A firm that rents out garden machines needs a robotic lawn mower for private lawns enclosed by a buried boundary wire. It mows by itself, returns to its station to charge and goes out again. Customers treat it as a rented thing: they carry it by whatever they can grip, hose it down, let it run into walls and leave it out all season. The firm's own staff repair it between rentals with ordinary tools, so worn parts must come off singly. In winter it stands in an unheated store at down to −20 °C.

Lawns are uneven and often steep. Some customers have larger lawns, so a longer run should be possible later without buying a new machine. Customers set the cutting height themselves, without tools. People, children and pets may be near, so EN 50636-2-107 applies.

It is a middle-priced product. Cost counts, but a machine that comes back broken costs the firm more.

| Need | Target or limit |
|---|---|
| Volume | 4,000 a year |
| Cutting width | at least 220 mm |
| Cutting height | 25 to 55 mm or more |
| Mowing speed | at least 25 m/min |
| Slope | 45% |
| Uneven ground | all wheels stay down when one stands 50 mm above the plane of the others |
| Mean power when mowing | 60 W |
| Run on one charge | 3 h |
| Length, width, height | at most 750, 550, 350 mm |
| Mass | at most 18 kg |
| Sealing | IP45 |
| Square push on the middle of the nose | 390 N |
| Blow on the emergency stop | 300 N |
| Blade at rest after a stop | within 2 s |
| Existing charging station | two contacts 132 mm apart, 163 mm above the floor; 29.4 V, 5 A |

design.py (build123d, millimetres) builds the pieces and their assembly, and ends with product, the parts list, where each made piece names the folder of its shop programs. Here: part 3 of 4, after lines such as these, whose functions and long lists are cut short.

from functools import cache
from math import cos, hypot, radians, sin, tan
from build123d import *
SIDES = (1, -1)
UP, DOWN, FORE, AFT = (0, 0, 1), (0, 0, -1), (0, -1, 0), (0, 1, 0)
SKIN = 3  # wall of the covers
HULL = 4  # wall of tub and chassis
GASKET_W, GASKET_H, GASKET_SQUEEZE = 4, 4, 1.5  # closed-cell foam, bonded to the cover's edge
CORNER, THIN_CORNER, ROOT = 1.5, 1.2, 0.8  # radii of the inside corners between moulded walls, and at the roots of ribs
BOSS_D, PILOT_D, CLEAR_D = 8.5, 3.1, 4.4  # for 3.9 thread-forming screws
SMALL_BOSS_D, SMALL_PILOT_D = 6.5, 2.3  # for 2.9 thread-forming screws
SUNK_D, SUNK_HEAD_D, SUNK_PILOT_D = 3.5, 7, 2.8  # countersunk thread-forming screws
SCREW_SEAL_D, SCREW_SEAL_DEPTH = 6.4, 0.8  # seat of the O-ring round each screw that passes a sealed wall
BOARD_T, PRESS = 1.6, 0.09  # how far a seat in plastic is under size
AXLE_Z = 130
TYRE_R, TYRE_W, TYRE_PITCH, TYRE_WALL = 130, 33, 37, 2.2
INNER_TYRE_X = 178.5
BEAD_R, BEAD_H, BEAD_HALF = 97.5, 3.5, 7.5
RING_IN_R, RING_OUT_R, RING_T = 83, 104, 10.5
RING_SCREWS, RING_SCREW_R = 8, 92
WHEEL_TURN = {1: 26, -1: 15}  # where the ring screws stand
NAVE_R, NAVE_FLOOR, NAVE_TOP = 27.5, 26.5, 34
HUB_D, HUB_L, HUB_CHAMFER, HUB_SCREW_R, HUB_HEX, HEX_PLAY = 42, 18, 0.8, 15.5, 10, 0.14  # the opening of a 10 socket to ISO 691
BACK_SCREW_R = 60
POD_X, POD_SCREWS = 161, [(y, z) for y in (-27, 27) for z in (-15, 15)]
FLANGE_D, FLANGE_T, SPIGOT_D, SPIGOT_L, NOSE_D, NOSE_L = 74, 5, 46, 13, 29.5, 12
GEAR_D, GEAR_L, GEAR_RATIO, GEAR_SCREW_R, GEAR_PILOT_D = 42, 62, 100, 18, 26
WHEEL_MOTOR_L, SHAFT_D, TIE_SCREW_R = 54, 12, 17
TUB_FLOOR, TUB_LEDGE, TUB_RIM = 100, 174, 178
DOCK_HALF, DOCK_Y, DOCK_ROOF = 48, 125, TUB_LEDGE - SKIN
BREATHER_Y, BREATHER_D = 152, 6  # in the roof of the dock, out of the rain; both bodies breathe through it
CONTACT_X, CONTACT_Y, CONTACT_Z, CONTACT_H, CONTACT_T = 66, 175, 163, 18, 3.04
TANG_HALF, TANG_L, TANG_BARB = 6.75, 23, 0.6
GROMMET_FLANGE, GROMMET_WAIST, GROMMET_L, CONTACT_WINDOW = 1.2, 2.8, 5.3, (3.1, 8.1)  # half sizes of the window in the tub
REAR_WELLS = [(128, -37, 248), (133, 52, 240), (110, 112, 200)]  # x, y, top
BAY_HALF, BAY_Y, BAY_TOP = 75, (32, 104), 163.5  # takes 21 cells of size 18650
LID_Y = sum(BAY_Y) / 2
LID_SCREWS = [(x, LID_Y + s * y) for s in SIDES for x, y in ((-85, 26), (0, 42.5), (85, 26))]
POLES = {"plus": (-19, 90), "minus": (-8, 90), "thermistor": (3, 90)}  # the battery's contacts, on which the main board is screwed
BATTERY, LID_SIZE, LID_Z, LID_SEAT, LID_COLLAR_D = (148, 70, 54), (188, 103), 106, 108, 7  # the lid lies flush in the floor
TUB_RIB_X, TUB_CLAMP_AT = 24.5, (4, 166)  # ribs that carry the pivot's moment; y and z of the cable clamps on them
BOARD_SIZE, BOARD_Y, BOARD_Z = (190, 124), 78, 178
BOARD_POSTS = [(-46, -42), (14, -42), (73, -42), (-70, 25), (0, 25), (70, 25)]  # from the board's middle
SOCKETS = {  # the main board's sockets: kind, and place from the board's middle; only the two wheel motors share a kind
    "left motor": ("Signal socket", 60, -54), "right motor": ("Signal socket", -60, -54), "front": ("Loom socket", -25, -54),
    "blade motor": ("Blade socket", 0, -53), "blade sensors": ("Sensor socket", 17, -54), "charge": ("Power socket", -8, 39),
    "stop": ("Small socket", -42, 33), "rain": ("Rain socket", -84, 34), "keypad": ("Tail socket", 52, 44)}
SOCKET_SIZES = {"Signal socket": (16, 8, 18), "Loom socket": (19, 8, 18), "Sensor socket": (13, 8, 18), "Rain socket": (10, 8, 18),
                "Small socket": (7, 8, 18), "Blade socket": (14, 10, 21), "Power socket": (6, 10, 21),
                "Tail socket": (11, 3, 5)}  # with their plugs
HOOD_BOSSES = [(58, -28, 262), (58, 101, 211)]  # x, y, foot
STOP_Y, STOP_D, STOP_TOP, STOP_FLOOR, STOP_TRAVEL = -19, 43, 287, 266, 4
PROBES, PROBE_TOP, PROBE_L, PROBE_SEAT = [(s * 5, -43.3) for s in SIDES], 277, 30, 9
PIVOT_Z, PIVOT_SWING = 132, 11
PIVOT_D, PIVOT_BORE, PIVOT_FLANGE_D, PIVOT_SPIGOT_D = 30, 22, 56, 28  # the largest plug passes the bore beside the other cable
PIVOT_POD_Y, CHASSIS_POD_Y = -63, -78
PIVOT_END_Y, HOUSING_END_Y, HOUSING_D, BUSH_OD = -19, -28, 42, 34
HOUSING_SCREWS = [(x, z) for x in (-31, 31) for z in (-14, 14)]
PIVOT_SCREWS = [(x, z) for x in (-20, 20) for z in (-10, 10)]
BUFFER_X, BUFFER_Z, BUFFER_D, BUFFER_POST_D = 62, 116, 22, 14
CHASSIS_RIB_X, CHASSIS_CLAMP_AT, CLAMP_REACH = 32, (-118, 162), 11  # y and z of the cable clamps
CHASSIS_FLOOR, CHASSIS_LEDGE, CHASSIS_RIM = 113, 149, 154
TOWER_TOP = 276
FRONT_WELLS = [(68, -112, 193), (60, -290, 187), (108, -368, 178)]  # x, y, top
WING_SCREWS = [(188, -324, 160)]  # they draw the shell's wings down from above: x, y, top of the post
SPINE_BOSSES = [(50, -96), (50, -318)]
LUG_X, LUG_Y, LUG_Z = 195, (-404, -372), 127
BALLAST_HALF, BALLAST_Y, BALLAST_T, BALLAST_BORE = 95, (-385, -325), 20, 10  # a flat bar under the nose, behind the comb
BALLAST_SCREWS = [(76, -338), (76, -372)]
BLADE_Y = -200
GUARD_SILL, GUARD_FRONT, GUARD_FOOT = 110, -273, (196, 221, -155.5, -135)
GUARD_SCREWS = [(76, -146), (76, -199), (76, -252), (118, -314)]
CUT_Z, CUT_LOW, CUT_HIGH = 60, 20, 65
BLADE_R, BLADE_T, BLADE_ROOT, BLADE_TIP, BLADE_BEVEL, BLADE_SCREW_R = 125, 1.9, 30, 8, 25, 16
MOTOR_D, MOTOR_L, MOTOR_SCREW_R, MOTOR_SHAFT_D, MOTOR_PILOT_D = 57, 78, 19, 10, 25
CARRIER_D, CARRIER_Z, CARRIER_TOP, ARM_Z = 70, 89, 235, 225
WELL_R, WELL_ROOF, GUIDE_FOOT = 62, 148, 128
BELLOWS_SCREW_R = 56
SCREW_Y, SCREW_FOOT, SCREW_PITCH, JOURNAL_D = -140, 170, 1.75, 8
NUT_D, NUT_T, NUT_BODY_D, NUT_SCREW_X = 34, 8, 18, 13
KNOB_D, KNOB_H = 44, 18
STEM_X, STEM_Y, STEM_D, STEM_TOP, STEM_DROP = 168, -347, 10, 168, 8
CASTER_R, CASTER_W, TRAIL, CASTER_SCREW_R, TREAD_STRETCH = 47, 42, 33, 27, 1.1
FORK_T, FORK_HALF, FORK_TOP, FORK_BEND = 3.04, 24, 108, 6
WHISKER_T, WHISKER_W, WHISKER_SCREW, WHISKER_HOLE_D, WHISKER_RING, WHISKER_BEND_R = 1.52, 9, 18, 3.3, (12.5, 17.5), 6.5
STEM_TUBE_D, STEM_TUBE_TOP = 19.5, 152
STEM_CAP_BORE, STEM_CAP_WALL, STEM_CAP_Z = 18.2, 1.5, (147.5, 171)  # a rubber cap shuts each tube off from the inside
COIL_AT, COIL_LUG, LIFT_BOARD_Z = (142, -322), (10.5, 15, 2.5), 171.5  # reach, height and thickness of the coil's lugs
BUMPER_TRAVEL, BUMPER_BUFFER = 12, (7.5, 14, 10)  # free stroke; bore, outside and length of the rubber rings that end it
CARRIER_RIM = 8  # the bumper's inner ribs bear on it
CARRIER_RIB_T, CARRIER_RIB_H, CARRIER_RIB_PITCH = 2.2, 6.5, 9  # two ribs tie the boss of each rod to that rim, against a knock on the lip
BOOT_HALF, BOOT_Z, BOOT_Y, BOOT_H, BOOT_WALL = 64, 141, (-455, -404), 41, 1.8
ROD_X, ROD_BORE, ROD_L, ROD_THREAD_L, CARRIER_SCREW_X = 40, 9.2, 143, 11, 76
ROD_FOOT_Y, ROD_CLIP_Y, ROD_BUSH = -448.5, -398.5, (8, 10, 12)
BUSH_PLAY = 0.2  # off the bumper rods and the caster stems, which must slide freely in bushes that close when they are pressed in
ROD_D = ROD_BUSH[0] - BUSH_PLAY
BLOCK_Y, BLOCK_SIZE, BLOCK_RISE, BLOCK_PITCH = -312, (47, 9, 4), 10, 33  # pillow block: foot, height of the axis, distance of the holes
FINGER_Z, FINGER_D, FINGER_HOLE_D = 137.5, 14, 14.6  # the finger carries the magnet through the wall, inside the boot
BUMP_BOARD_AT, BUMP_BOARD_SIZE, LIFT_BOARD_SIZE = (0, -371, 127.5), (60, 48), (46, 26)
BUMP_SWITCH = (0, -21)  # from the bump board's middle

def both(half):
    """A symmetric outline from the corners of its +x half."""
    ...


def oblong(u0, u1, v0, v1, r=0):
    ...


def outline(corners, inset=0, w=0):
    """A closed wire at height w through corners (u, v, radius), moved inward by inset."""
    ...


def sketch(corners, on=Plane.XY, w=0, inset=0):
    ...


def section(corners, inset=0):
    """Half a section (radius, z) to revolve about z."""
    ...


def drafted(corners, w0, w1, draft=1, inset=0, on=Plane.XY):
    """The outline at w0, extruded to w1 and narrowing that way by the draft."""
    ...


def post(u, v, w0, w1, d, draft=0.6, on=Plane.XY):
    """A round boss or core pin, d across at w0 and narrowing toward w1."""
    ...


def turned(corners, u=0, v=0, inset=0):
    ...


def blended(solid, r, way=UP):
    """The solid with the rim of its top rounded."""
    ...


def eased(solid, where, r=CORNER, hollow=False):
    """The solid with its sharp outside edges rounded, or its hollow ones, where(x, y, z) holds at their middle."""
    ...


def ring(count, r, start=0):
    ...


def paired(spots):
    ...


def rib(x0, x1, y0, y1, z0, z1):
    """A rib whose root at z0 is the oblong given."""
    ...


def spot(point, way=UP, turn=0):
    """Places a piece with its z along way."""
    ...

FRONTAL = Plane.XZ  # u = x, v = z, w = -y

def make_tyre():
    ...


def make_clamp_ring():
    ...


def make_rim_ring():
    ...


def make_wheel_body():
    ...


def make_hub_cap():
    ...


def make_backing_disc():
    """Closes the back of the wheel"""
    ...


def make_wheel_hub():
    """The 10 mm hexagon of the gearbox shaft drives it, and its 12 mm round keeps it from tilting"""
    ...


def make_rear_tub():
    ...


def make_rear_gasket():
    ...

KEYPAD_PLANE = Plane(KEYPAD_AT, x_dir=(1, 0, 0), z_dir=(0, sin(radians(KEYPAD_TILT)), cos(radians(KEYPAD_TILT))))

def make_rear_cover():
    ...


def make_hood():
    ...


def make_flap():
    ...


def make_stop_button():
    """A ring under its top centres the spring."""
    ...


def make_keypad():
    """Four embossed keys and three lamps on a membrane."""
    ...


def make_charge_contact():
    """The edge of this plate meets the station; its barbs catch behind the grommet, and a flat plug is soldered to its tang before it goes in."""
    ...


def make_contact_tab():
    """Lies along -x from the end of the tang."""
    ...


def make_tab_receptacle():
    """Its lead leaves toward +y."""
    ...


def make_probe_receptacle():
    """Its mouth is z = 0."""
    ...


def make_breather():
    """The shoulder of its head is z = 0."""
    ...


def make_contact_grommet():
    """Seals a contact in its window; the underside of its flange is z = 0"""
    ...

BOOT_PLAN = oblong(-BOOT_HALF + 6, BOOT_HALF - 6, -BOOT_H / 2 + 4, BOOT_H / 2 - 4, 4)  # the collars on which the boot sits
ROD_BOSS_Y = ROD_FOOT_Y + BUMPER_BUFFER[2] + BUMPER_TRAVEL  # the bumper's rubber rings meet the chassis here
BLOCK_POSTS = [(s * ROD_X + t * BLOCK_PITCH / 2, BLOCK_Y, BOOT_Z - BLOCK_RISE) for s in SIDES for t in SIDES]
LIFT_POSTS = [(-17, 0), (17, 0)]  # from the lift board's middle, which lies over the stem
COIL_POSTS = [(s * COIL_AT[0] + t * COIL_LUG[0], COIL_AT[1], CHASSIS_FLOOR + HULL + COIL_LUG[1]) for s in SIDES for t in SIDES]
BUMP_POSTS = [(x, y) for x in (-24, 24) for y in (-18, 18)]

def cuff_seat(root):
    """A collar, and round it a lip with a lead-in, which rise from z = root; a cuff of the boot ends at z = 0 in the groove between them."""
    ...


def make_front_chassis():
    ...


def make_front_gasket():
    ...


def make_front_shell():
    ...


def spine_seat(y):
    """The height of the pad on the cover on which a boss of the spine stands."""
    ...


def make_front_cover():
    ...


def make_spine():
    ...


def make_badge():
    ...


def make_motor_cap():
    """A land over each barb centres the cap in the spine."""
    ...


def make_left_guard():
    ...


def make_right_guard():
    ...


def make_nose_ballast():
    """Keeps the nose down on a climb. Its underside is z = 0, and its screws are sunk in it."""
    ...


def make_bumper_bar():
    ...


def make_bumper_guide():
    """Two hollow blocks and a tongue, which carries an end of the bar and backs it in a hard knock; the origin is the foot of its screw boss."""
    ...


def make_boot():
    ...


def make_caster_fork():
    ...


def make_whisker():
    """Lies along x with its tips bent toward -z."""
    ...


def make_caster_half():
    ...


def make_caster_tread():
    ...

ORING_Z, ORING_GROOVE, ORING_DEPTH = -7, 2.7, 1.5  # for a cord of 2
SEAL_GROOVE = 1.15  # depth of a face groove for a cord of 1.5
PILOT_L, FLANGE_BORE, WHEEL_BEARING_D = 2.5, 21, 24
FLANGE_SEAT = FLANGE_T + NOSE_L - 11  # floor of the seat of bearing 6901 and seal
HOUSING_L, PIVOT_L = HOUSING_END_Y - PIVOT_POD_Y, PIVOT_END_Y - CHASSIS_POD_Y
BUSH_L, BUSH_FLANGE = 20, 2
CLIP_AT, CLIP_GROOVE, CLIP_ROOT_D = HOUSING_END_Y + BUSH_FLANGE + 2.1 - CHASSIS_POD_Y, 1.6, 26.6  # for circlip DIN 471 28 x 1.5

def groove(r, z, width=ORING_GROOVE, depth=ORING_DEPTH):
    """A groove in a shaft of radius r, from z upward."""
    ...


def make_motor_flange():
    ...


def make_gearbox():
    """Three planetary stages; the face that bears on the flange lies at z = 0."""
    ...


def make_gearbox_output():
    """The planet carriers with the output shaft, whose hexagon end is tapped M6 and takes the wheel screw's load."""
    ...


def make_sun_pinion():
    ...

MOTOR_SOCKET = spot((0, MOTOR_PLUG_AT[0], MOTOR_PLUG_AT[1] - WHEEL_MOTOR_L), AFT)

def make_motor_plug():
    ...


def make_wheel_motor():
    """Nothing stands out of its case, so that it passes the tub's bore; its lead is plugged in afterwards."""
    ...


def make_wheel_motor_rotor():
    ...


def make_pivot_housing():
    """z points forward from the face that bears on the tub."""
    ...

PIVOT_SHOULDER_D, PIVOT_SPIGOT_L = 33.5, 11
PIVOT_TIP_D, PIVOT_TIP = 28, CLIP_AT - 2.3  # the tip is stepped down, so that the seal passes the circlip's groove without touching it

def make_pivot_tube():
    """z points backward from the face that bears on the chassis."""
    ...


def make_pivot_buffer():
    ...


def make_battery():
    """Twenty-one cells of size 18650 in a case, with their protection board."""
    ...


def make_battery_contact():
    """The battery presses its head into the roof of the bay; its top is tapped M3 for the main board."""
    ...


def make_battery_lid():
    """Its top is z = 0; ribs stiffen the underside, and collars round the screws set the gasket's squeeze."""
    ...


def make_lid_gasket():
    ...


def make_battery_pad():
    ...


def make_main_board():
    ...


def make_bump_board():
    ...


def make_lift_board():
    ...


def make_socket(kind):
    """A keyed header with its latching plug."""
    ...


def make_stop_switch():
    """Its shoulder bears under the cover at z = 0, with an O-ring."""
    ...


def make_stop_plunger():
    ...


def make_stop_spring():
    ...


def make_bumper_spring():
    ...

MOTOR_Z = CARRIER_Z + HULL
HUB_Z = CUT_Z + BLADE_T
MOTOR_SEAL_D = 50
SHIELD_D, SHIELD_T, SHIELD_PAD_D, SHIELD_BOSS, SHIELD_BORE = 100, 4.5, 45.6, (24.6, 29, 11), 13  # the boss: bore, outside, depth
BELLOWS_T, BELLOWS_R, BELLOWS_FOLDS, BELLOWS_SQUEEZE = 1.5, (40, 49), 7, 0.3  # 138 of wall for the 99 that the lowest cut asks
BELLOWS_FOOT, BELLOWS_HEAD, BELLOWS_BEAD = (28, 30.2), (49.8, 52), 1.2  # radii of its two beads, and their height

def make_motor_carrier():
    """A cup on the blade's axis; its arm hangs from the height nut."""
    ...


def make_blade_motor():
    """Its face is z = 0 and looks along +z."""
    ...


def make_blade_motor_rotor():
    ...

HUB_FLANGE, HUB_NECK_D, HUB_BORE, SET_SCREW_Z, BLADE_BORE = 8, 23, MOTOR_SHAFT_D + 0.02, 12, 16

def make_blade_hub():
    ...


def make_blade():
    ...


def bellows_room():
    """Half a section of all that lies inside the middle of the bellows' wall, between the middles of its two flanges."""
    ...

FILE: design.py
def make_bellows():
    """Each flange ends in a bead, which its clamp holds in a groove."""
    with BuildPart() as bellows:
        with BuildSketch(Plane.XZ):
            add(sketch(bellows_room(), inset=-BELLOWS_T / 2))
            add(sketch(bellows_room(), inset=BELLOWS_T / 2), mode=Mode.SUBTRACT)
            add(sketch(oblong(BELLOWS_FOOT[0], BELLOWS_HEAD[1], CARRIER_Z - 5, WELL_ROOF + 5)), mode=Mode.INTERSECT)
            add([sketch(oblong(*radii, z - BELLOWS_T / 2, z + BELLOWS_BEAD)) for radii, z in ((BELLOWS_FOOT, CARRIER_Z), (BELLOWS_HEAD, WELL_ROOF))])
        revolve(axis=Axis.Z)
    return bellows.part


def make_bellows_ring():
    """Clamps the bellows under the chassis; its top is z = 0."""
    gap = BELLOWS_T - BELLOWS_SQUEEZE
    with BuildPart() as clamp:
        revolve(section([(49.2, -HULL), (60.3, -HULL), (60.4, 0), (52.5, 0), (52.4, -gap), (49.2, -gap)]), Axis.Z)
        add([post(x, y, 1, -HULL - 1, 3.4) for x, y in ring(4, BELLOWS_SCREW_R, 45)], mode=Mode.SUBTRACT)
    return clamp.part


SHIELD_LAND, SHIELD_SEAT = (BELLOWS_FOOT[0] - 0.5, BELLOWS_T - BELLOWS_SQUEEZE), (MOTOR_PILOT_D + 0.06, 2.5)  # radius, step; bore, depth


def make_motor_shield():
    """Its pad bears on the motor's face and leads the heat into the blade's draught. It clamps the bellows under the carrier, whose
    underside is z = 0, and its boss forms a labyrinth round the blade hub."""
    (land, gap), (seat, deep), (bore, boss, low), pad = SHIELD_LAND, SHIELD_SEAT, SHIELD_BOSS, SHIELD_PAD_D / 2
    with BuildPart() as shield:
        revolve(section([(SHIELD_BORE / 2, HULL - deep), (seat / 2, HULL - deep), (seat / 2, HULL - 0.5), (seat / 2 + 0.5, HULL), (pad - 0.5, HULL),
                         (pad, HULL - 0.5), (pad, 0), (land, 0), (land, -gap), (SHIELD_D / 2 - 0.8, -gap), (SHIELD_D / 2, -gap - 0.8),
                         (SHIELD_D / 2, -SHIELD_T), (boss / 2, -SHIELD_T), (boss / 2, -low), (bore / 2, -low), (bore / 2, -SHIELD_T),
                         (SHIELD_BORE / 2, -SHIELD_T)]), Axis.Z)
        with PolarLocations(MOTOR_SCREW_R, 4, 45):
            Hole(2.25)
    return shield.part


SCREW_FLOAT = 1.2  # under the tower's roof; the cutter's weight keeps the screw on its foot
SCREW_D, THREAD_L, JOURNAL_L, SCREW_SHOULDER, SCREW_L = 12, 75, 11, TOWER_TOP - SKIN - SCREW_FLOAT - SCREW_FOOT, 122
FLAT_X, FLAT_L, KNOB_THREAD_L = 3, 12, 8
RELIEF_W, RELIEF_D, THREAD_LEAD_IN, NUT_BODY_L = 4.15, 9.4, 1.2, 12
SCREW_SEAL_Z, SCREW_SEAL_ROOT = 96, 10  # the O-ring here seals the tower and brakes the screw
# The nut stops at two clips DIN 6799 on the screw, so that a hand's force at the knob reaches no housing
SCREW_CLIP_D, SCREW_CLIP_T, NUT_Z = 9, 1.1, ARM_Z + SKIN - SCREW_FOOT
SCREW_CLIPS = (NUT_Z - NUT_BODY_L - (CUT_Z - CUT_LOW) - SCREW_CLIP_T, NUT_Z + NUT_T + CUT_HIGH - CUT_Z)


def make_height_screw():
    """M12 from its foot at z = 0; the top journal has a flat for the knob, and is tapped M3."""
    r, j = SCREW_D / 2, JOURNAL_D / 2
    with BuildPart() as screw:
        revolve(section([(0, -JOURNAL_L), (j - 0.5, -JOURNAL_L), (j, 0.5 - JOURNAL_L), (j, 0), (r - THREAD_LEAD_IN, 0), (r, THREAD_LEAD_IN),
                         (r, SCREW_SHOULDER), (j, SCREW_SHOULDER), (j, SCREW_L - 0.5), (j - 0.5, SCREW_L), (0, SCREW_L)]), Axis.Z)
        revolve(groove(r, THREAD_L, RELIEF_W, r - RELIEF_D / 2), Axis.Z, mode=Mode.SUBTRACT)
        revolve(groove(r, SCREW_SEAL_Z, depth=r - SCREW_SEAL_ROOT / 2), Axis.Z, mode=Mode.SUBTRACT)
        for z in SCREW_CLIPS:
            revolve(groove(r, z - 0.03, SCREW_CLIP_T + 0.06, r - SCREW_CLIP_D / 2), Axis.Z, mode=Mode.SUBTRACT)
        add([drafted(oblong(FLAT_X, r, -r, r), SCREW_L - FLAT_L, SCREW_L, 0), post(0, 0, SCREW_L, SCREW_L - KNOB_THREAD_L, 3, 0),
             post(0, 0, SCREW_L, SCREW_L - KNOB_THREAD_L - 2, 2.5, 0)], mode=Mode.SUBTRACT)
    return screw.part


def make_height_nut():
    with BuildPart() as nut:
        revolve(section([(SCREW_D / 2, -NUT_BODY_L), (NUT_BODY_D / 2 - 0.5, -NUT_BODY_L), (NUT_BODY_D / 2, 0.5 - NUT_BODY_L), (NUT_BODY_D / 2, 0),
                         (NUT_D / 2, 0), (NUT_D / 2, NUT_T), (SCREW_D / 2, NUT_T)]), Axis.Z)
        with GridLocations(2 * NUT_SCREW_X, 0, 2, 1):
            Hole(SMALL_PILOT_D / 2)
    return nut.part


KNOB_BORE_L, KNOB_WALL = KNOB_H - SKIN, 2.5


def knob_form(inset=0):
    lobes = [(x, y, 5) for k in range(16) for x, y in ring(1, KNOB_D / 2 + (1 if k % 2 == 0 else -3), 22.5 * k)]
    return drafted(lobes, -inset, KNOB_H - inset, 1.5, inset)

def make_height_knob():
    """Slides onto the screw's flat, and is held by a screw in its end."""
    bore = JOURNAL_D / 2 + 0.05
    with BuildPart() as knob:
        add(knob_form())
        add(blended(knob_form(KNOB_WALL), THIN_CORNER), mode=Mode.SUBTRACT)
        revolve(section([(0, KNOB_H - 1), (9, KNOB_H - 1), (9, KNOB_H - KNOB_WALL), (7, KNOB_H - KNOB_WALL, THIN_CORNER), (6.8, 0), (bore + 0.6, 0),
                         (bore + 0.14, 1), (bore, KNOB_BORE_L), (0, KNOB_BORE_L)]), Axis.Z)
        add(drafted(oblong(FLAT_X + 0.05, bore + 1, -bore, bore), KNOB_BORE_L + 1, KNOB_BORE_L - FLAT_L + 0.5, 0.55))
        add(post(0, 0, KNOB_BORE_L - 1, KNOB_H + 1, 3.4, 0), mode=Mode.SUBTRACT)
    return knob.part


# ---------------------------------------------------------------- inside the casters and the bumper

STEM_COLLAR_D, STEM_COLLAR_TOP, STEM_CLIP_Z = 18, CHASSIS_FLOOR - 1, STEM_TUBE_TOP + 1 + STEM_DROP
STEM_JOURNAL_D, STEM_GROOVE, STEM_GROOVE_D = STEM_D - BUSH_PLAY, 1.1, 8  # for a clip DIN 6799
MAGNET_SEAT_D, MAGNET_T = 6.1, 3  # north pole up: 38 mT upward through the lift board's switch, 4.7 mT with the stem dropped
BEARING_Z = CASTER_W / 2 - SKIN - 7  # inner face of each bearing 608
AXLE_D, AXLE_BODY_D, AXLE_THREAD_L = 8, 11.8, 12


def make_caster_stem():
    r = STEM_JOURNAL_D / 2
    with BuildPart() as stem:
        revolve(section([(0, FORK_TOP - FORK_T), (STEM_D / 2, FORK_TOP - FORK_T), (STEM_D / 2, FORK_TOP), (STEM_COLLAR_D / 2, FORK_TOP),
                         (STEM_COLLAR_D / 2, STEM_COLLAR_TOP), (r, STEM_COLLAR_TOP),
                         (r, STEM_TOP - 0.6), (r - 0.6, STEM_TOP), (MAGNET_SEAT_D / 2, STEM_TOP), (MAGNET_SEAT_D / 2, STEM_TOP - MAGNET_T),
                         (0, STEM_TOP - MAGNET_T)]), Axis.Z)
        revolve(groove(r, STEM_CLIP_Z, STEM_GROOVE, r - STEM_GROOVE_D / 2), Axis.Z, mode=Mode.SUBTRACT)
    return stem.part


def make_stem_cap():
    """Its mouth is z = 0."""
    r, h = STEM_CAP_BORE / 2, STEM_CAP_Z[1] - STEM_CAP_Z[0]
    with BuildPart() as cap:
        revolve(section([(r, 0), (r + STEM_CAP_WALL, 0), (r + STEM_CAP_WALL, h, 2), (0, h), (0, h - STEM_CAP_WALL), (r, h - STEM_CAP_WALL, 0.5)]), Axis.Z)
    return cap.part


def make_caster_axle():
    r = AXLE_D / 2
    half = [(2.5, FORK_HALF), (r - 0.4, FORK_HALF), (r, FORK_HALF - 0.4), (r, BEARING_Z), (AXLE_BODY_D / 2, BEARING_Z)]
    with BuildPart() as axle:
        revolve(section([*half, *((r, -z) for r, z in reversed(half))]), Axis.Z)
        add(post(0, 0, AXLE_THREAD_L - FORK_HALF, FORK_HALF - AXLE_THREAD_L, 5, 0))
    return axle.part


# The magnet's south pole looks backward and ends 1.5 short of the bump switch: 40 mT upward through it at rest, none after 3.5 of stroke
FINGER_L, BUMP_MAGNET = BUMP_BOARD_AT[1] + BUMP_SWITCH[1] - 1.5 - BOOT_Y[0], (8, 4)
FINGER_AT = (0, BOOT_Z - FINGER_Z)
ROD_INSERT_L, ROD_CLIP_D, ROD_CLIP_W, ROD_RELIEF, ROD_HOLE = 12.7, 6, 0.8, (4.6, 2.5), (3, ROD_L - 35)  # a pin in the cross hole tightens the rod


def make_bumper_carrier():
    """Its back is z = 0, and z points backward."""
    boss, plate = ROD_FOOT_Y - BOOT_Y[0], oblong(-CARRIER_SCREW_X - 9, CARRIER_SCREW_X + 9, -BOOT_H / 2, BOOT_H / 2, 8)
    floor, (d, t) = boss - ROD_INSERT_L - 0.8, BUMP_MAGNET
    ribs = [rib(x - CARRIER_RIB_T / 2, x + CARRIER_RIB_T / 2, 1 - BOOT_H / 2, BOOT_H / 2 - 1, -SKIN, -SKIN - CARRIER_RIB_H)
            for x in (s * ROD_X + t * CARRIER_RIB_PITCH / 2 for s in SIDES for t in SIDES)]
    with BuildPart() as carrier:
        extrude(sketch(plate, w=-SKIN), SKIN)
        add(drafted(plate, -SKIN, -SKIN - CARRIER_RIM, 1) - drafted(plate, -SKIN - CARRIER_RIM - 1, -SKIN + 1, 1, 2.2))
        add([*ribs, *cuff_seat(-1)])
        add([*(post(s * ROD_X, 0, -1, end, 13.2) for s in SIDES for end in (boss, floor - 2.5)), post(*FINGER_AT, -1, FINGER_L, FINGER_D)])
        add(eased(carrier.part, lambda x, y, z: z < -1 or Face(outline(BOOT_PLAN, 1)).is_inside((x, y, z)), THIN_CORNER, hollow=True),
            mode=Mode.REPLACE)  # all but the seat of the boot
        add([*(turned([(0, boss + 1), (3.5, boss + 1), (3.5, -2), (3.45, floor), (0, floor)], s * ROD_X) for s in SIDES),
             *(post(s * CARRIER_SCREW_X, 0, 1, -SKIN - 1, CLEAR_D, 0) for s in SIDES),
             post(*FINGER_AT, FINGER_L + 1, FINGER_L - t, d + 0.2, 0), post(*FINGER_AT, -SKIN - 1, FINGER_L - t - 2.5, FINGER_D - 5)],
            mode=Mode.SUBTRACT)
    return carrier.part


def make_bumper_rod():
    """Ground bar with an M6 end; its shoulder is z = 0."""
    r = ROD_D / 2
    with BuildPart() as rod:
        revolve(section([(0, -ROD_THREAD_L), (2.3, -ROD_THREAD_L), (3, 0.7 - ROD_THREAD_L), (3, 0), (r, 0), (r, ROD_L - 1), (r - 1, ROD_L),
                         (0, ROD_L)]), Axis.Z)
        revolve(groove(3, -ROD_RELIEF[1], ROD_RELIEF[1], 3 - ROD_RELIEF[0] / 2), Axis.Z, mode=Mode.SUBTRACT)
        revolve(groove(r, ROD_CLIP_Y - ROD_FOOT_Y - 0.05, ROD_CLIP_W, r - ROD_CLIP_D / 2), Axis.Z, mode=Mode.SUBTRACT)
        add(post(0, ROD_HOLE[1], -ROD_D, ROD_D, ROD_HOLE[0], 0, FRONTAL), mode=Mode.SUBTRACT)
    return rod.part


def make_pillow_block():
    """Its foot is z = 0, its bore lies along y."""
    long, wide, foot = BLOCK_SIZE
    with BuildPart() as block:
        Box(long, wide, foot, align=(Align.CENTER, Align.CENTER, Align.MIN))
        extrude(sketch(both([(9, 0, 0), (9, BLOCK_RISE + 9, 8.5)]), FRONTAL), wide / 2, both=True)
        add([post(0, BLOCK_RISE, -wide, wide, ROD_BUSH[0] + 0.04, 0, FRONTAL), *(post(s * BLOCK_PITCH / 2, 0, -1, foot + 1, 4.5, 0) for s in SIDES)],
            mode=Mode.SUBTRACT)
    return block.part


def make_cable_clamp():
    """Its ring lies toward +x and is open there, so that the cable is pushed in from the side; its screw hole lies toward -x."""
    with BuildPart() as clamp:
        with BuildSketch():
            SlotCenterToCenter(CLAMP_REACH, 8)
        extrude(amount=BOARD_T)
        with Locations((CLAMP_REACH / 2, 0)):
            Cylinder(4.4, 6, align=(Align.CENTER, Align.CENTER, Align.MIN))
            Hole(3.05)
        with Locations((CLAMP_REACH / 2 + 4, 0)):
            Box(8, 4.4, 14, mode=Mode.SUBTRACT)
        with Locations((-CLAMP_REACH / 2, 0)):
            Hole(1.6)
    return clamp.part


def make_wire_coil():
    reach, height, thick = COIL_LUG
    with BuildPart() as coil:
        revolve(section([(0, 0), (6, 0), (6, 16), (5.3, 16), (5.3, 29), (6, 29), (6, 32), (0, 32)]), Axis.Z)
        with BuildSketch(Plane.XY.offset(height)):
            SlotCenterToCenter(2 * reach, 8)
            with GridLocations(2 * reach, 0, 2, 1):
                Circle(1.6, mode=Mode.SUBTRACT)
        extrude(amount=thick)
    return coil.part


# ---------------------------------------------------------------- standard parts


def sleeve(bore, outside, long):
    with BuildPart() as part:
        revolve(section(oblong(bore / 2, outside / 2, 0, long)), Axis.Z)
    return part.part


def make_pin(d, long, edge=0.3):
    with BuildPart() as pin:
        Cylinder(d / 2, long, align=(Align.CENTER, Align.CENTER, Align.MIN))
        chamfer(pin.edges().filter_by(GeomType.CIRCLE), edge)
    return pin.part


def screw(d, long, head, key, point=0.0):
    """A screw with a hexagon socket; head is its section from the shank outward and up."""
    top = head[-1][1]
    with BuildPart() as part:
        revolve(section([(0, -long), (d * (0.1 if point else 0.39), -long), (d / 2, (point or d * 0.11) - long), *head, (0, top)]), Axis.Z)
        with BuildSketch(Plane.XY.offset(top)):
            RegularPolygon(key / 2, 6, major_radius=False)
        extrude(amount=-d * 0.35, mode=Mode.SUBTRACT)
    return part.part


def make_tapping_screw(d, long):
    return screw(d, long, [(d / 2, 0), (d * 0.95, 0), (d * 0.95, d * 0.48), (d * 0.63, d * 0.83)], d * 0.65, d * 0.8)


def make_cap_screw(d, long):
    head, key = {3: (5.5, 2.5), 4: (7, 3), 6: (10, 5)}[d]
    return screw(d, long, [(d / 2, 0), (head / 2, 0), (head / 2, d * 0.9), (head / 2 - d * 0.1, d)], key)


def make_button_screw(d, long):
    return screw(d, long, [(d / 2, 0), (d * 0.95, 0), (d * 0.95, d * 0.08), (d * 0.78, d * 0.38, d * 0.7), (d * 0.42, d * 0.55)],
                 {3: 2, 4: 2.5, 5: 3}[d])


def make_sunk_screw(d, long, head=SUNK_HEAD_D):
    return screw(d, long, [(d / 2, (d - head) / 2), (head / 2, 0)], d * 0.62)


def make_set_screw(d, long):
    return screw(d, long, [(d / 2, 0)], d / 2)


def make_insert(d, long):
    with BuildPart() as insert:
        revolve(section(oblong(d / 2, d / 2 + 0.5, -long, 0)), Axis.Z)
    return insert.part


def make_thin_nut():
    with BuildPart() as nut:
        with BuildSketch():
            RegularPolygon(9, 6, major_radius=False)
            Circle(6, mode=Mode.SUBTRACT)
        extrude(amount=6)
    return nut.part


def make_o_ring(bore, cord):
    with BuildPart() as o_ring:
        Torus((bore + cord) / 2, cord / 2)
    return o_ring.part


def make_flanged_bush(bore, outside, long, flange_d, flange_t):
    """The flange's underside is z = 0."""
    with BuildPart() as bush:
        revolve(section([(bore / 2, flange_t), (flange_d / 2, flange_t), (flange_d / 2, 0), (outside / 2, 0), (outside / 2, flange_t - long + 0.5),
                         (outside / 2 - 0.4, flange_t - long), (bore / 2, flange_t - long)]), Axis.Z)
    return bush.part


def make_cable_bush():
    """Lines the mouth of the pivot tube; it is slit, and goes round the cables once their plugs are through. Its flange's underside is z = 0."""
    r = PIVOT_BORE / 2 + PRESS / 2
    with BuildPart() as bush:
        revolve(section([(r - 1.3, 1.5, 1), (r + 1.5, 1.5, 0.5), (r + 1.5, 0), (r, 0), (r, -7), (r - 0.4, -8), (r - 1.3, -8)]), Axis.Z)
        with Locations((0, r)):
            Box(0.6, 8, 20, mode=Mode.SUBTRACT)
    return bush.part


def make_clip(groove_d, outside, thick, mouth):
    with BuildPart() as clip:
        with BuildSketch():
            Circle(outside / 2)
            Circle(groove_d / 2, mode=Mode.SUBTRACT)
            with Locations((outside / 2, 0)):
                Rectangle(outside, mouth, mode=Mode.SUBTRACT)
        extrude(amount=thick)
    return clip.part


def make_lip_seal():
    with BuildPart() as seal:
        revolve(section([(12, 0), (12, 5), (7, 5), (6, 2.5), (6, 1.5), (7.5, 1.5), (8, 3.5), (10.5, 3.5), (10.5, 0)]), Axis.Z)
    return seal.part


# ---------------------------------------------------------------- assembly

if __name__ == "__main__":
    wheel = {s: spot((s * INNER_TYRE_X, 0, AXLE_Z), (s, 0, 0), WHEEL_TURN[s]) for s in SIDES}
    pod = {s: spot((s * POD_X, 0, AXLE_Z), (s, 0, 0)) for s in SIDES}
    gear = {s: pod[s] * Pos(0, 0, -SPIGOT_L) for s in SIDES}
    drive_motor = {s: gear[s] * Pos(0, 0, -GEAR_L) * Rot(0, 0, 90 - 90 * s) for s in SIDES}  # each with its socket upward
    housing, pivot = spot((0, PIVOT_POD_Y, PIVOT_Z), FORE), spot((0, CHASSIS_POD_Y, PIVOT_Z), AFT)
    stem = {s: Pos(s * STEM_X, STEM_Y, 0) for s in SIDES}
    caster = [stem[s] * spot((0, TRAIL, CASTER_R), (1, 0, 0)) * Rot(90 - 90 * t, 0, 0) for s in SIDES
              for t in SIDES]  # z points out of each side of each caster
    cutter, motor, hub = Pos(0, BLADE_Y, 0), spot((0, BLADE_Y, MOTOR_Z), DOWN), Pos(0, BLADE_Y, HUB_Z)
    bumper = spot((0, BOOT_Y[0], BOOT_Z), AFT)
    lift = {s: Pos(s * STEM_X, STEM_Y, LIFT_BOARD_Z) * Rot(0, 0, 90 - 90 * s) for s in SIDES}
    rods = [spot((s * ROD_X, ROD_FOOT_Y, BOOT_Z), AFT) for s in SIDES]
    contacts = [spot((s * CONTACT_X - CONTACT_T / 2, CONTACT_Y, CONTACT_Z), (1, 0, 0)) for s in SIDES]
    tabs = [contact * Pos(-TANG_L, 0, CONTACT_T) for contact in contacts]
    knob = Pos(0, SCREW_Y, SCREW_FOOT + SCREW_L - KNOB_BORE_L)
    clamp_screws = [Pos(s * x, *at) * Rot(0, 0, 90 + 90 * s) for x, at in ((CHASSIS_RIB_X, CHASSIS_CLAMP_AT), (TUB_RIB_X, TUB_CLAMP_AT))
                    for s in SIDES]
    gear_screws = [pod[s] * Pos(u, v, FLANGE_T) for s in SIDES for u, v in ring(4, GEAR_SCREW_R)]
    blade_screws = [cutter * spot((u, v, CUT_Z), DOWN) for u, v in ring(4, BLADE_SCREW_R, 45)]
    board_top, flip, leg = BOARD_Z + BOARD_T, Rot(180, 0, 0), FORK_HALF + FORK_T
    whisker_screws = [side * Pos(t * WHISKER_SCREW, 0, leg + WHISKER_T) for side in caster for t in SIDES]

    def sockets(kind):
        return copies(make_socket(kind), [Pos(x, BOARD_Y + y, board_top) for k, x, y in SOCKETS.values() if k == kind])

    def copies(piece, places):
        return [place * piece for place in places]

    body_screws = [*(spot((x, y, top - SKIN), DOWN) for x, y, top in paired(REAR_WELLS) + paired(FRONT_WELLS)),
                   *(spot((x, y, z - SKIN), DOWN) for x, y, z in paired(HOOD_BOSSES)),
                   *(spot((x, y, spine_seat(y) - 4.4), DOWN) for x, y in paired(SPINE_BOSSES)),
                   *(spot((x, y, LID_Z - SKIN), DOWN) for x, y in LID_SCREWS),
                   *(spot((x, y, GUARD_SILL), DOWN) for x, y in paired(GUARD_SCREWS)),
                   *(spot((s * LUG_X, LUG_Y[0] + 11, LUG_Z), DOWN) for s in SIDES), *(bumper * Pos(s * CARRIER_SCREW_X, 0) for s in SIDES),
                   *(Pos(x, y, z + BLOCK_SIZE[2]) for x, y, z in BLOCK_POSTS), *(Pos(x, y, z + SKIN) for x, y, z in paired(WING_SCREWS))]
    screw_seals = [*(Pos(at) for of in (HOOD_BOSSES, REAR_WELLS, FRONT_WELLS) for at in paired(of)), *body_screws[-2:]]
    body_screws += [spot((x, y, CHASSIS_FLOOR - SKIN), DOWN) for x, y in paired(BALLAST_SCREWS)]
    small_screws = [*(Pos(x, BOARD_Y + y, board_top) for x, y in BOARD_POSTS), *(Pos(BUMP_BOARD_AT) * Pos(x, y, BOARD_T) for x, y in BUMP_POSTS),
                    *(lift[s] * Pos(x, y, BOARD_T) for s in SIDES for x, y in LIFT_POSTS),
                    *(spot((s * NUT_SCREW_X, SCREW_Y, ARM_Z), DOWN) for s in SIDES), *(Pos(x, y, z + COIL_LUG[2]) for x, y, z in COIL_POSTS),
                    *(at * Pos(0, 0, BOARD_T) for at in clamp_screws)]
    seats = [*(pod[s] * Pos(u, v) for s in SIDES for u, v in POD_SCREWS), *(housing * Pos(u, v) for u, v in HOUSING_SCREWS),
             *(pivot * Pos(u, v) for u, v in PIVOT_SCREWS)]

    assembly = Compound(children=[
        Location() * make_rear_tub(),  # Rear tub-1
        Pos(0, 0, TUB_LEDGE - GASKET_SQUEEZE / 2) * make_rear_gasket(),  # Rear gasket-1
        Location() * make_rear_cover(),  # Rear cover-1
        Location() * make_hood(),  # Hood-1
        *copies(make_o_ring(4, 1), [at * Pos(0, 0, -SCREW_SEAL_DEPTH / 2) for at in screw_seals]),  # Screw O-ring
        Location() * make_flap(),  # Flap-1
        KEYPAD_PLANE.location * make_keypad(),  # Keypad-1
        Pos(0, STOP_Y, STOP_TOP) * make_stop_button(),  # Stop button-1
        Pos(0, STOP_Y, STOP_FLOOR) * make_stop_spring(),  # Stop spring-1
        Pos(0, STOP_Y, STOP_FLOOR - SKIN) * make_stop_switch(),  # Stop switch-1
        Pos(0, STOP_Y, STOP_FLOOR - SKIN) * make_stop_plunger(),  # Stop switch plunger-1
        Pos(0, STOP_Y, STOP_FLOOR - SKIN - SEAL_GROOVE / 2) * make_o_ring(12, 1.5),  # Switch O-ring-1
        Pos(0, STOP_Y, STOP_FLOOR) * make_thin_nut(),  # Switch nut-1
        *copies(make_pin(3, PROBE_L), [Pos(x, y, PROBE_TOP - PROBE_L) for x, y in PROBES]),  # Rain probe
        *copies(make_probe_receptacle(), [Pos(x, y, STOP_FLOOR - PROBE_SEAT - 1) for x, y in PROBES]),  # Probe receptacle
        *copies(make_charge_contact(), contacts),  # Charge contact
        *copies(make_contact_tab(), tabs),  # Contact tab
        *copies(make_tab_receptacle(), tabs),  # Tab receptacle
        Pos(0, BREATHER_Y, DOCK_ROOF) * make_breather(),  # Breather-1
        *copies(make_contact_grommet(), [spot((s * CONTACT_X, CONTACT_Y - GROMMET_FLANGE, CONTACT_Z), AFT) for s in SIDES]),  # Contact grommet
        Pos(0, LID_Y, BAY_TOP) * make_battery(),  # Battery-1
        *copies(make_battery_contact(), [Pos(x, y, BAY_TOP) for x, y in POLES.values()]),  # Battery contact
        *copies(make_button_screw(3, 8), [Pos(x, y, board_top) for x, y in POLES.values()]),  # Pole screw
        Pos(0, LID_Y, LID_Z) * make_battery_lid(),  # Battery lid-1
        Pos(0, LID_Y, LID_Z) * make_lid_gasket(),  # Lid gasket-1
        Pos(0, LID_Y, LID_Z) * make_battery_pad(),  # Battery pad-1
        Pos(0, BOARD_Y, BOARD_Z) * make_main_board(),  # Main board-1
        *sockets("Signal socket"),  # Signal socket
        *sockets("Blade socket"),  # Blade socket
        *sockets("Power socket"),  # Power socket
        *sockets("Small socket"),  # Small socket
        *sockets("Loom socket"),  # Loom socket
        *sockets("Sensor socket"),  # Sensor socket
        *sockets("Rain socket"),  # Rain socket
        *sockets("Tail socket"),  # Tail socket
        *copies(make_motor_flange(), pod.values()),  # Motor flange
        *copies(make_o_ring(SPIGOT_D - 3, 2), [pod[s] * Pos(0, 0, ORING_Z + ORING_GROOVE / 2) for s in SIDES]),  # Flange O-ring
        *copies(make_gearbox(), gear.values()),  # Gearbox
        *copies(make_gearbox_output(), [gear[s] * Rot(0, 0, WHEEL_TURN[s]) for s in SIDES]),  # Gearbox output
        *copies(make_sun_pinion(), [drive_motor[s] * Pos(0, 0, 9) for s in SIDES]),  # Sun pinion
        *copies(make_wheel_motor(), drive_motor.values()),  # Wheel motor
        *copies(make_wheel_motor_rotor(), drive_motor.values()),  # Wheel motor rotor
        *copies(make_motor_plug(), [drive_motor[s] * MOTOR_SOCKET for s in SIDES]),  # Motor plug
        *copies(make_cap_screw(3, 60), [drive_motor[s] * Pos(u, v, -WHEEL_MOTOR_L) * flip for s in SIDES for u, v in ring(4, TIE_SCREW_R, 45)]),  # Tie screw
        *copies(sleeve(3.1, 6.3, 1), gear_screws),  # Seal washer
        *copies(make_cap_screw(3, 25), [at * Pos(0, 0, 1) for at in gear_screws]),  # Gearbox screw
        *copies(sleeve(SHAFT_D, 15.8, 6), [pod[s] * Pos(0, 0, FLANGE_SEAT) for s in SIDES]),  # Wheel bearing inner ring
        *copies(sleeve(16, WHEEL_BEARING_D, 6), [pod[s] * Pos(0, 0, FLANGE_SEAT) for s in SIDES]),  # Wheel bearing outer ring
        *copies(make_lip_seal(), [pod[s] * Pos(0, 0, FLANGE_SEAT + 6) for s in SIDES]),  # Shaft seal
        *copies(make_insert(4, 8), seats),  # Insert
        *copies(make_cap_screw(4, 12), [seat * Pos(0, 0, FLANGE_T) for seat in seats[:12]]),  # Flange screw
        *copies(make_tyre(), [wheel[s] * Pos(0, 0, z) for s in SIDES for z in (0, TYRE_PITCH)]),  # Tyre
        *copies(make_wheel_body(), wheel.values()),  # Wheel body
        *copies(make_rim_ring(), [wheel[s] * Pos(0, 0, TYRE_PITCH) * flip for s in SIDES]),  # Rim ring
        *copies(make_clamp_ring(), [wheel[s] * place for s in SIDES for place in (flip, Pos(0, 0, TYRE_PITCH))]),  # Clamp ring
        *copies(make_tapping_screw(3.9, 38), [wheel[s] * Pos(u, v, TYRE_PITCH - BEAD_HALF) for s in SIDES for u, v in ring(RING_SCREWS, RING_SCREW_R, 180 / RING_SCREWS)]),  # Rim screw
        *copies(make_sunk_screw(SUNK_D, 20), [wheel[s] * Pos(u, v, TYRE_PITCH + RING_T) for s in SIDES for u, v in ring(RING_SCREWS, RING_SCREW_R)]),  # Ring screw
        *copies(make_wheel_hub(), [wheel[s] * Pos(0, 0, NAVE_FLOOR - HUB_L) for s in SIDES]),  # Wheel hub
        *copies(sleeve(4.3, 9, 0.8), [wheel[s] * Pos(u, v, NAVE_FLOOR + SKIN) for s in SIDES for u, v in ring(4, HUB_SCREW_R, 45)]),  # Hub washer
        *copies(make_cap_screw(4, 16), [wheel[s] * Pos(u, v, NAVE_FLOOR + SKIN + 0.8) for s in SIDES for u, v in ring(4, HUB_SCREW_R, 45)]),  # Hub screw
        *copies(make_backing_disc(), [wheel[s] * flip for s in SIDES]),  # Backing disc
        *copies(make_sunk_screw(SUNK_D, 16), [wheel[s] * flip * Pos(u, v, SKIN) for s in SIDES for u, v in ring(4, BACK_SCREW_R)]),  # Disc screw
        *copies(sleeve(6.4, 18, 1.6), [wheel[s] * Pos(0, 0, NAVE_FLOOR) for s in SIDES]),  # Wheel washer
        *copies(make_cap_screw(6, 16), [wheel[s] * Pos(0, 0, NAVE_FLOOR + 1.6) for s in SIDES]),  # Wheel screw
        *copies(make_hub_cap(), [wheel[s] * Pos(0, 0, NAVE_FLOOR + SKIN) for s in SIDES]),  # Hub cap
        housing * make_pivot_housing(),  # Pivot housing-1
        housing * Pos(0, 0, ORING_Z + ORING_GROOVE / 2) * make_o_ring(HOUSING_D - 3, 2),  # Housing O-ring-1
        *copies(make_flanged_bush(PIVOT_D, BUSH_OD + PRESS, BUSH_L, HOUSING_D - 1, BUSH_FLANGE), [housing * Pos(0, 0, FLANGE_T), housing * Pos(0, 0, -HOUSING_L) * flip]),  # Pivot bush
        housing * Pos(0, 0, (FLANGE_T - HOUSING_L) / 2) * make_o_ring(PIVOT_D - 0.5, 2.5),  # Pivot seal-1
        *copies(make_pivot_buffer(), [spot((s * BUFFER_X, PIVOT_POD_Y + 6.5, BUFFER_Z), FORE) for s in SIDES]),  # Pivot buffer
        pivot * make_pivot_tube(),  # Pivot tube-1
        pivot * Pos(0, 0, ORING_Z + ORING_GROOVE / 2) * make_o_ring(PIVOT_SPIGOT_D - 3, 2),  # Pivot O-ring-1
        *copies(make_sunk_screw(4, 12, 8.96), [seat * Pos(0, 0, FLANGE_T) for seat in seats[12:]]),  # Pivot screw
        *copies(make_cable_bush(), [pivot * Pos(0, 0, PIVOT_L), pivot * Pos(0, 0, -PIVOT_SPIGOT_L) * flip]),  # Cable bush
        pivot * Pos(0, 0, CLIP_AT - 2) * sleeve(PIVOT_TIP_D + 0.1, 40, 2),  # Thrust washer-1
        pivot * Pos(0, 0, CLIP_AT + 0.05) * make_clip(CLIP_ROOT_D, 34, 1.5, 3),  # Circlip-1
        Location() * make_front_chassis(),  # Front chassis-1
        Pos(0, 0, CHASSIS_LEDGE - GASKET_SQUEEZE / 2) * make_front_gasket(),  # Front gasket-1
        Location() * make_front_shell(),  # Front shell-1
        Location() * make_front_cover(),  # Front cover-1
        Location() * make_spine(),  # Spine-1
        Location() * make_badge(),  # Badge-1
        Location() * make_motor_cap(),  # Motor cap-1
        Location() * make_left_guard(),  # Left guard-1
        Location() * make_right_guard(),  # Right guard-1
        Pos(0, 0, CHASSIS_FLOOR - BALLAST_T) * make_nose_ballast(),  # Nose ballast-1
        Pos(BUMP_BOARD_AT) * make_bump_board(),  # Bump board-1
        *copies(make_lift_board(), lift.values()),  # Lift board
        *copies(make_wire_coil(), [Pos(x, y, CHASSIS_FLOOR + HULL) for x, y in paired([COIL_AT])]),  # Wire coil
        *copies(make_cable_clamp(), [at * Pos(CLAMP_REACH / 2, 0) for at in clamp_screws]),  # Cable clamp
        cutter * make_motor_carrier(),  # Motor carrier-1
        cutter * Pos(0, 0, MOTOR_Z - SEAL_GROOVE / 2) * make_o_ring(MOTOR_SEAL_D, 1.5),  # Motor O-ring-1
        motor * make_blade_motor(),  # Blade motor-1
        motor * make_blade_motor_rotor(),  # Blade motor rotor-1
        cutter * make_bellows(),  # Bellows-1
        cutter * Pos(0, 0, WELL_ROOF) * make_bellows_ring(),  # Bellows ring-1
        *copies(make_tapping_screw(2.9, 13), [cutter * spot((u, v, WELL_ROOF - HULL), DOWN) for u, v in ring(4, BELLOWS_SCREW_R, 45)]),  # Bellows screw
        cutter * Pos(0, 0, CARRIER_Z) * make_motor_shield(),  # Motor shield-1
        *copies(make_button_screw(4, 16), [motor * Pos(u, v, HULL + SHIELD_T) for u, v in ring(4, MOTOR_SCREW_R, 45)]),  # Motor screw
        hub * make_blade_hub(),  # Blade hub-1

        hub * spot((MOTOR_SHAFT_D / 2 + 5.5, 0, SET_SCREW_Z), (1, 0, 0)) * make_set_screw(5, 6),  # Set screw-1
        cutter * Pos(0, 0, CUT_Z) * make_blade(),  # Blade-1
        cutter * Pos(0, 0, CUT_Z - 1.2) * sleeve(5.3, 15, 1.2),  # Shaft washer-1
        *copies(sleeve(5.3, 10, 0.6), blade_screws),  # Blade washer
        *copies(make_button_screw(5, 10), [cutter * spot((0, 0, CUT_Z - 1.2), DOWN), *(at * Pos(0, 0, 0.6) for at in blade_screws)]),  # Blade screw
        Pos(0, SCREW_Y, SCREW_FOOT) * make_height_screw(),  # Height screw-1
        *copies(make_clip(SCREW_CLIP_D, 18.5, SCREW_CLIP_T, 7.6), [Pos(0, SCREW_Y, SCREW_FOOT + z) for z in SCREW_CLIPS]),  # Height clip
        Pos(0, SCREW_Y, SCREW_FOOT + SCREW_SEAL_Z + ORING_GROOVE / 2) * make_o_ring(SCREW_SEAL_ROOT, 2),  # Height O-ring-1
        Pos(0, SCREW_Y, ARM_Z + SKIN) * make_height_nut(),  # Height nut-1
        knob * make_height_knob(),  # Height knob-1
        knob * Pos(0, 0, KNOB_H) * make_button_screw(3, 10),  # Knob screw-1
        *copies(make_flanged_bush(STEM_D, STEM_D + 2, 12, STEM_COLLAR_D, 1), [stem[s] * place for s in SIDES for place in (Pos(0, 0, CHASSIS_FLOOR) * flip, Pos(0, 0, STEM_TUBE_TOP))]),  # Stem bush
        *copies(make_caster_stem(), stem.values()),  # Caster stem
        *copies(make_clip(STEM_GROOVE_D, 16, 1, 6.6), [stem[s] * Pos(0, 0, STEM_CLIP_Z) * Rot(0, 0, 90) for s in SIDES]),  # Stem clip
        *copies(make_stem_cap(), [stem[s] * Pos(0, 0, STEM_CAP_Z[0]) for s in SIDES]),  # Stem cap
        *copies(make_pin(6, MAGNET_T, 0.1), [stem[s] * Pos(0, 0, STEM_TOP - MAGNET_T) for s in SIDES]),  # Magnet
        *copies(make_caster_fork(), stem.values()),  # Caster fork
        *copies(make_whisker(), [side * Pos(0, 0, leg) for side in caster]),  # Whisker
        *copies(sleeve(3.2, 6, 0.4), whisker_screws),  # Whisker washer
        *copies(make_button_screw(3, 5), [at * Pos(0, 0, 0.4) for at in whisker_screws]),  # Whisker screw
        *copies(make_caster_axle(), caster[::2]),  # Caster axle
        *copies(sleeve(8.2, 12, FORK_HALF - BEARING_Z - 7), [side * Pos(0, 0, BEARING_Z + 7) for side in caster]),  # Axle spacer
        *copies(sleeve(5.3, 15, 1.2), [side * Pos(0, 0, leg) for side in caster]),  # Axle washer
        *copies(make_button_screw(5, 12), [side * Pos(0, 0, leg + 1.2) for side in caster]),  # Axle screw
        *copies(sleeve(8, 12.5, 7), [side * Pos(0, 0, BEARING_Z) for side in caster]),  # Caster bearing inner ring
        *copies(sleeve(12.7, 22, 7), [side * Pos(0, 0, BEARING_Z) for side in caster]),  # Caster bearing outer ring
        *copies(make_caster_half(), caster),  # Caster half
        *copies(make_caster_tread(), caster[::2]),  # Caster tread
        *copies(make_sunk_screw(SUNK_D, 30), [side * Pos(u, v, CASTER_W / 2) for side in caster for u, v in ring(3, CASTER_SCREW_R, 30)]),  # Caster screw
        Location() * make_bumper_bar(),  # Bumper bar-1
        bumper * make_bumper_carrier(),  # Bumper carrier-1
        bumper * Pos(*FINGER_AT, FINGER_L - BUMP_MAGNET[1]) * make_pin(*BUMP_MAGNET, 0.2),  # Bumper magnet-1
        *copies(make_insert(6, ROD_INSERT_L), rods),  # Bumper insert
        *copies(make_bumper_rod(), rods),  # Bumper rod
        *copies(sleeve(*BUMPER_BUFFER), rods),  # Bumper buffer
        spot((ROD_X, ROD_BOSS_Y, BOOT_Z), AFT) * sleeve(*ROD_BUSH),  # Rod bush-1
        *copies(make_pillow_block(), [Pos(s * ROD_X, BLOCK_Y, BOOT_Z - BLOCK_RISE) for s in SIDES]),  # Pillow block
        *copies(make_clip(ROD_CLIP_D, 12, 0.7, 5.1), [rod * Pos(0, 0, ROD_CLIP_Y - ROD_FOOT_Y) * Rot(0, 0, 90) for rod in rods]),  # Rod clip
        *copies(make_bumper_spring(), [bumper * Pos(s * ROD_X, 0) for s in SIDES]),  # Bumper spring
        spot((0, BOOT_Y[1], BOOT_Z), FORE) * make_boot(),  # Boot-1
        *copies(make_bumper_guide(), [Pos(s * LUG_X, LUG_Y[0] + 11, LUG_Z + SKIN) for s in SIDES]),  # Bumper guide
        *copies(make_tapping_screw(3.9, 16), body_screws),  # Body screw
        *copies(make_tapping_screw(2.9, 9.5), small_screws),  # Small screw
    ])

    def named(piece, first=1, last=None):
        return [f"{piece}-{k}" for k in range(first, (last or first) + 1)]

    def share(piece, k, each=1):
        """The copies of a piece that belong to the left (k = 0) or right (k = 1) side."""
        return named(piece, k * each + 1, (k + 1) * each)

    def made(name, material, finish, **more):
        return {name: {"folder": name.lower().replace(" ", "_"), "material": material, "finish": finish, **more}}

    def bought(name, what, finish="stainless steel", **more):
        return {name: {"bought": what, "finish": finish, **more}}

    def thread(d, pitch, start, end, male=False):
        return {"male": male, "d": d, "pitch": pitch, "from": list(start), "to": list(end)}

    def put(copies, way=None, travel=60, **more):
        return {"put": [copies] if isinstance(copies, str) else copies, **({"from": list(way), "travel": travel} if way else {}), **more}

    def sunk(name, long):
        return bought(name, f"countersunk thread-forming screw for plastics {SUNK_D}x{long} A2", material="stainless steel 304",
                      threads=[thread(SUNK_D, -1.6, (0, 0, -2), (0, 0, -long), True)])

    GLOSS, MATT, BLACK, RUBBER, STEEL, ALLOY = "#0b0b0d paint", "#2a2a2c plastic", "#161617 plastic", "black rubber", "stainless steel", "aluminium"
    GEARBOX = "planetary gearbox 42 mm, three stages, 100:1, 15 N m"
    WHEEL_MOTOR = "brushless motor 42 mm, 24 V 40 W 3800 rpm, with open-collector Hall sensors and a socket in its end shield"
    BLADE_MOTOR = "brushless motor 57 mm, 24 V 120 W 3000 rpm, with open-collector Hall sensors, 10k thermistor and two sealed ball bearings"
    STOP_SWITCH = "push switch M12 with barbed stem, normally closed, opens at 2 of 4.5 mm, IP67, 30 V 3 A"
    CASTER_BEARING = "sealed ball bearing 608-2RS, stainless, 8x22x7"
    NAMES = ("left", "right")

    def wheel_copies(k):
        each = {"Gearbox output": 1, "Wheel bearing inner ring": 1, "Tyre": 2, "Wheel body": 1, "Rim ring": 1, "Clamp ring": 2, "Rim screw": 8,
                "Ring screw": 8, "Wheel hub": 1, "Hub washer": 4, "Hub screw": 4,
                "Backing disc": 1, "Disc screw": 4, "Wheel washer": 1, "Wheel screw": 1, "Hub cap": 1}
        return [copy for piece, n in each.items() for copy in share(piece, k, n)]

    def fork_copies(k):
        each = {"Caster stem": 1, "Stem clip": 1, "Magnet": 1, "Caster fork": 1, "Whisker": 2, "Whisker washer": 4, "Whisker screw": 4,
                "Caster axle": 1, "Axle spacer": 2, "Axle washer": 2, "Axle screw": 2, "Caster bearing inner ring": 2}
        return [copy for piece, n in each.items() for copy in share(piece, k, n)]

    def drive_steps(k):
        out, back = (SIDES[k], 0, 0), (-SIDES[k], 0, 0)
        gearbox, its_motor = share("Gearbox", k) + share("Gearbox output", k) + share("Sun pinion", k), share("Wheel motor",
                k) + share("Wheel motor rotor", k)
        return [{"group": f"{NAMES[k]} drive", "steps": [put(share("Motor flange", k)), put(share("Flange O-ring", k), back, 20),
                put(gearbox, back, 70), put(share("Seal washer", k, 4), out), put(share("Gearbox screw", k, 4), out, 70),
                                                        put(its_motor, back, 30), put(share("Tie screw", k, 4), back, 70),
                                                        put(share("Wheel bearing inner ring", k) + share("Wheel bearing outer ring", k), out, 50),
                                                        put(share("Shaft seal", k), out, 50)]},
                put(share("Insert", k, 4), out, 20), put(f"@{NAMES[k]} drive", out, 140), put(share("Flange screw", k, 4), out, 60),
                put(share("Motor plug", k), UP, 110)]

    def wheel_steps(k):
        out, back = (SIDES[k], 0, 0), (-SIDES[k], 0, 0)
        (inner, outer), (inner_ring, outer_ring) = share("Tyre", k, 2), share("Clamp ring", k, 2)
        return [{"group": f"{NAMES[k]} wheel", "steps": [put(share("Wheel body", k)), put(share("Wheel hub", k), back),
                put(share("Hub washer", k, 4), out, 30), put(share("Hub screw", k, 4), out, 30), put(inner, back), put(inner_ring, back),
                put(share("Rim ring", k), out),
                                                        put(share("Rim screw", k, 8), out), put(outer, out), put(outer_ring, out),
                                                        put(share("Ring screw", k, 8), out), put(share("Backing disc", k), back),
                                                        put(share("Disc screw", k, 4), back)]},
                put(f"@{NAMES[k]} wheel", out), put(share("Wheel washer", k), out), put(share("Wheel screw", k), out), put(share("Hub cap", k), out)]

    def caster_steps(k):
        def sides(piece, each=1):
            return [put(share(piece, 2 * k + j, each), (t, 0, 0)) for j, t in enumerate(SIDES)]

        bearings = [put(share("Caster bearing inner ring", 2 * k + j) + share("Caster bearing outer ring", 2 * k + j), (t, 0, 0))
                    for j, t in enumerate(SIDES)]
        halves = sides("Caster half")
        return [{"group": f"{NAMES[k]} caster wheel",
                 "steps": [put(share("Caster axle", k)), *bearings, halves[0], put(share("Caster tread", k), (-1, 0, 0)), halves[1],
                           *sides("Caster screw", 3), *sides("Axle spacer")]},
                {"group": f"{NAMES[k]} caster", "steps": [put(share("Caster fork", k)), put(share("Caster stem", k), UP),
                        put(share("Magnet", k), UP), put(f"@{NAMES[k]} caster wheel", DOWN, 80),
                                                         *sides("Axle washer"), *sides("Axle screw"), *sides("Whisker"), *sides("Whisker washer", 2),
                                                         *sides("Whisker screw", 2)]},
                put(f"@{NAMES[k]} caster", DOWN, 140), put(share("Stem clip", k), FORE, 14), put(share("Stem cap", k), UP)]

    def plug(name):
        kind, x, y = SOCKETS[name]
        return (x, BOARD_Y + y, board_top + SOCKET_SIZES[kind][2])

    def cable(d, finish, *through):
        return {"d": d, "finish": finish, "through": [[body, list(point), list(way)] for body, point, way in through]}

    board_sockets = [*named("Signal socket", 1, 2), *(f"{kind}-1" for kind in SOCKET_SIZES if kind != "Signal socket")]
    front_eye, rear_eye = CHASSIS_RIB_X - CLAMP_REACH, TUB_RIB_X - CLAMP_REACH
    bump_top, lift_top = BUMP_BOARD_AT[2] + BOARD_T, LIFT_BOARD_Z + BOARD_T

    product = {
        "name": "Robotic lawn mower",
        "yearly": 4000,
        "pieces": {
            **made("Rear tub", "PP-GF30", MATT), **made("Rear gasket", "foam", "black foam"), **made("Rear cover", "ASA", GLOSS),
            **made("Hood", "ASA", GLOSS), **made("Flap", "ASA", MATT),
            **made("Stop button", "ASA", "#d41c26 plastic"), **made("Stop spring", "stainless steel 304", STEEL),
            **made("Charge contact", "brass C260", "nickel"),
            **made("Battery lid", "PA6-GF30", MATT), **made("Contact grommet", "rubber EPDM", RUBBER),
            **made("Lid gasket", "foam", "dark grey foam"), **made("Battery pad", "foam", "dark grey foam"),
            **made("Main board", "FR4", "green plastic"), **made("Bump board", "FR4", "green plastic"), **made("Lift board", "FR4", "green plastic"),
            **made("Motor flange", "aluminium 6061-T6", ALLOY), **made("Tyre", "rubber EPDM", RUBBER), **made("Wheel body", "PA6-GF30", BLACK),
            **made("Rim ring", "PA6-GF30", BLACK), **made("Clamp ring", "PA6-GF30", BLACK),
            **made("Wheel hub", "aluminium 6061-T6", ALLOY), **made("Backing disc", "PA6-GF30", BLACK), **made("Hub cap", "ASA", GLOSS),
            **made("Pivot housing", "aluminium 6061-T6", ALLOY), **made("Pivot tube", "stainless steel 303", STEEL),
            **made("Pivot buffer", "rubber EPDM", RUBBER),
            **made("Front chassis", "PP-GF30", MATT), **made("Front gasket", "foam", "black foam"), **made("Front shell", "ASA", GLOSS),
            **made("Front cover", "ASA", GLOSS), **made("Spine", "ASA", GLOSS),
            **made("Badge", "ASA", "#c4c0b8 plastic"), **made("Motor cap", "ASA", GLOSS), **made("Left guard", "PP-GF30", MATT),
            **made("Right guard", "PP-GF30", MATT), **made("Nose ballast", "stainless steel 304", STEEL),
            **made("Motor carrier", "PA6-GF30", BLACK), **made("Bellows", "rubber EPDM", RUBBER), **made("Bellows ring", "PA6-GF30", BLACK),
            **made("Motor shield", "aluminium 6061-T6", ALLOY),
            **made("Blade hub", "aluminium 6061-T6", ALLOY), **made("Blade", "stainless steel 420", STEEL),
            **made("Height screw", "stainless steel 303", STEEL, threads=[thread(SCREW_D, SCREW_PITCH, (0, 0, 0), (0, 0, THREAD_L), True),
                                                                           thread(3, 0.5, (0, 0, SCREW_L), (0, 0, SCREW_L - KNOB_THREAD_L))]),
            **made("Height nut", "acetal (POM)", "white plastic", threads=[thread(SCREW_D, SCREW_PITCH, (0, 0, -NUT_BODY_L), (0, 0, NUT_T))]),
            **made("Height knob", "PA6-GF30", BLACK),
            **made("Caster stem", "stainless steel 304", STEEL), **made("Caster fork", "stainless steel 304", STEEL),
            **made("Whisker", "stainless spring steel 301", STEEL), **made("Caster axle", "stainless steel 303", STEEL),
            **made("Caster half", "PA6-GF30", BLACK), **made("Caster tread", "rubber EPDM", RUBBER),
            **made("Bumper bar", "PP", "#303033 plastic"), **made("Bumper carrier", "PA6-GF30", BLACK),
            **made("Bumper spring", "stainless steel 304", STEEL), **made("Boot", "rubber EPDM", RUBBER), **made("Bumper guide", "PA6-GF30", MATT),
            **made("Bumper rod", "stainless steel 303", STEEL, threads=[thread(6, 1, (0, 0, -ROD_THREAD_L), (0, 0, -ROD_RELIEF[1]), True)]),
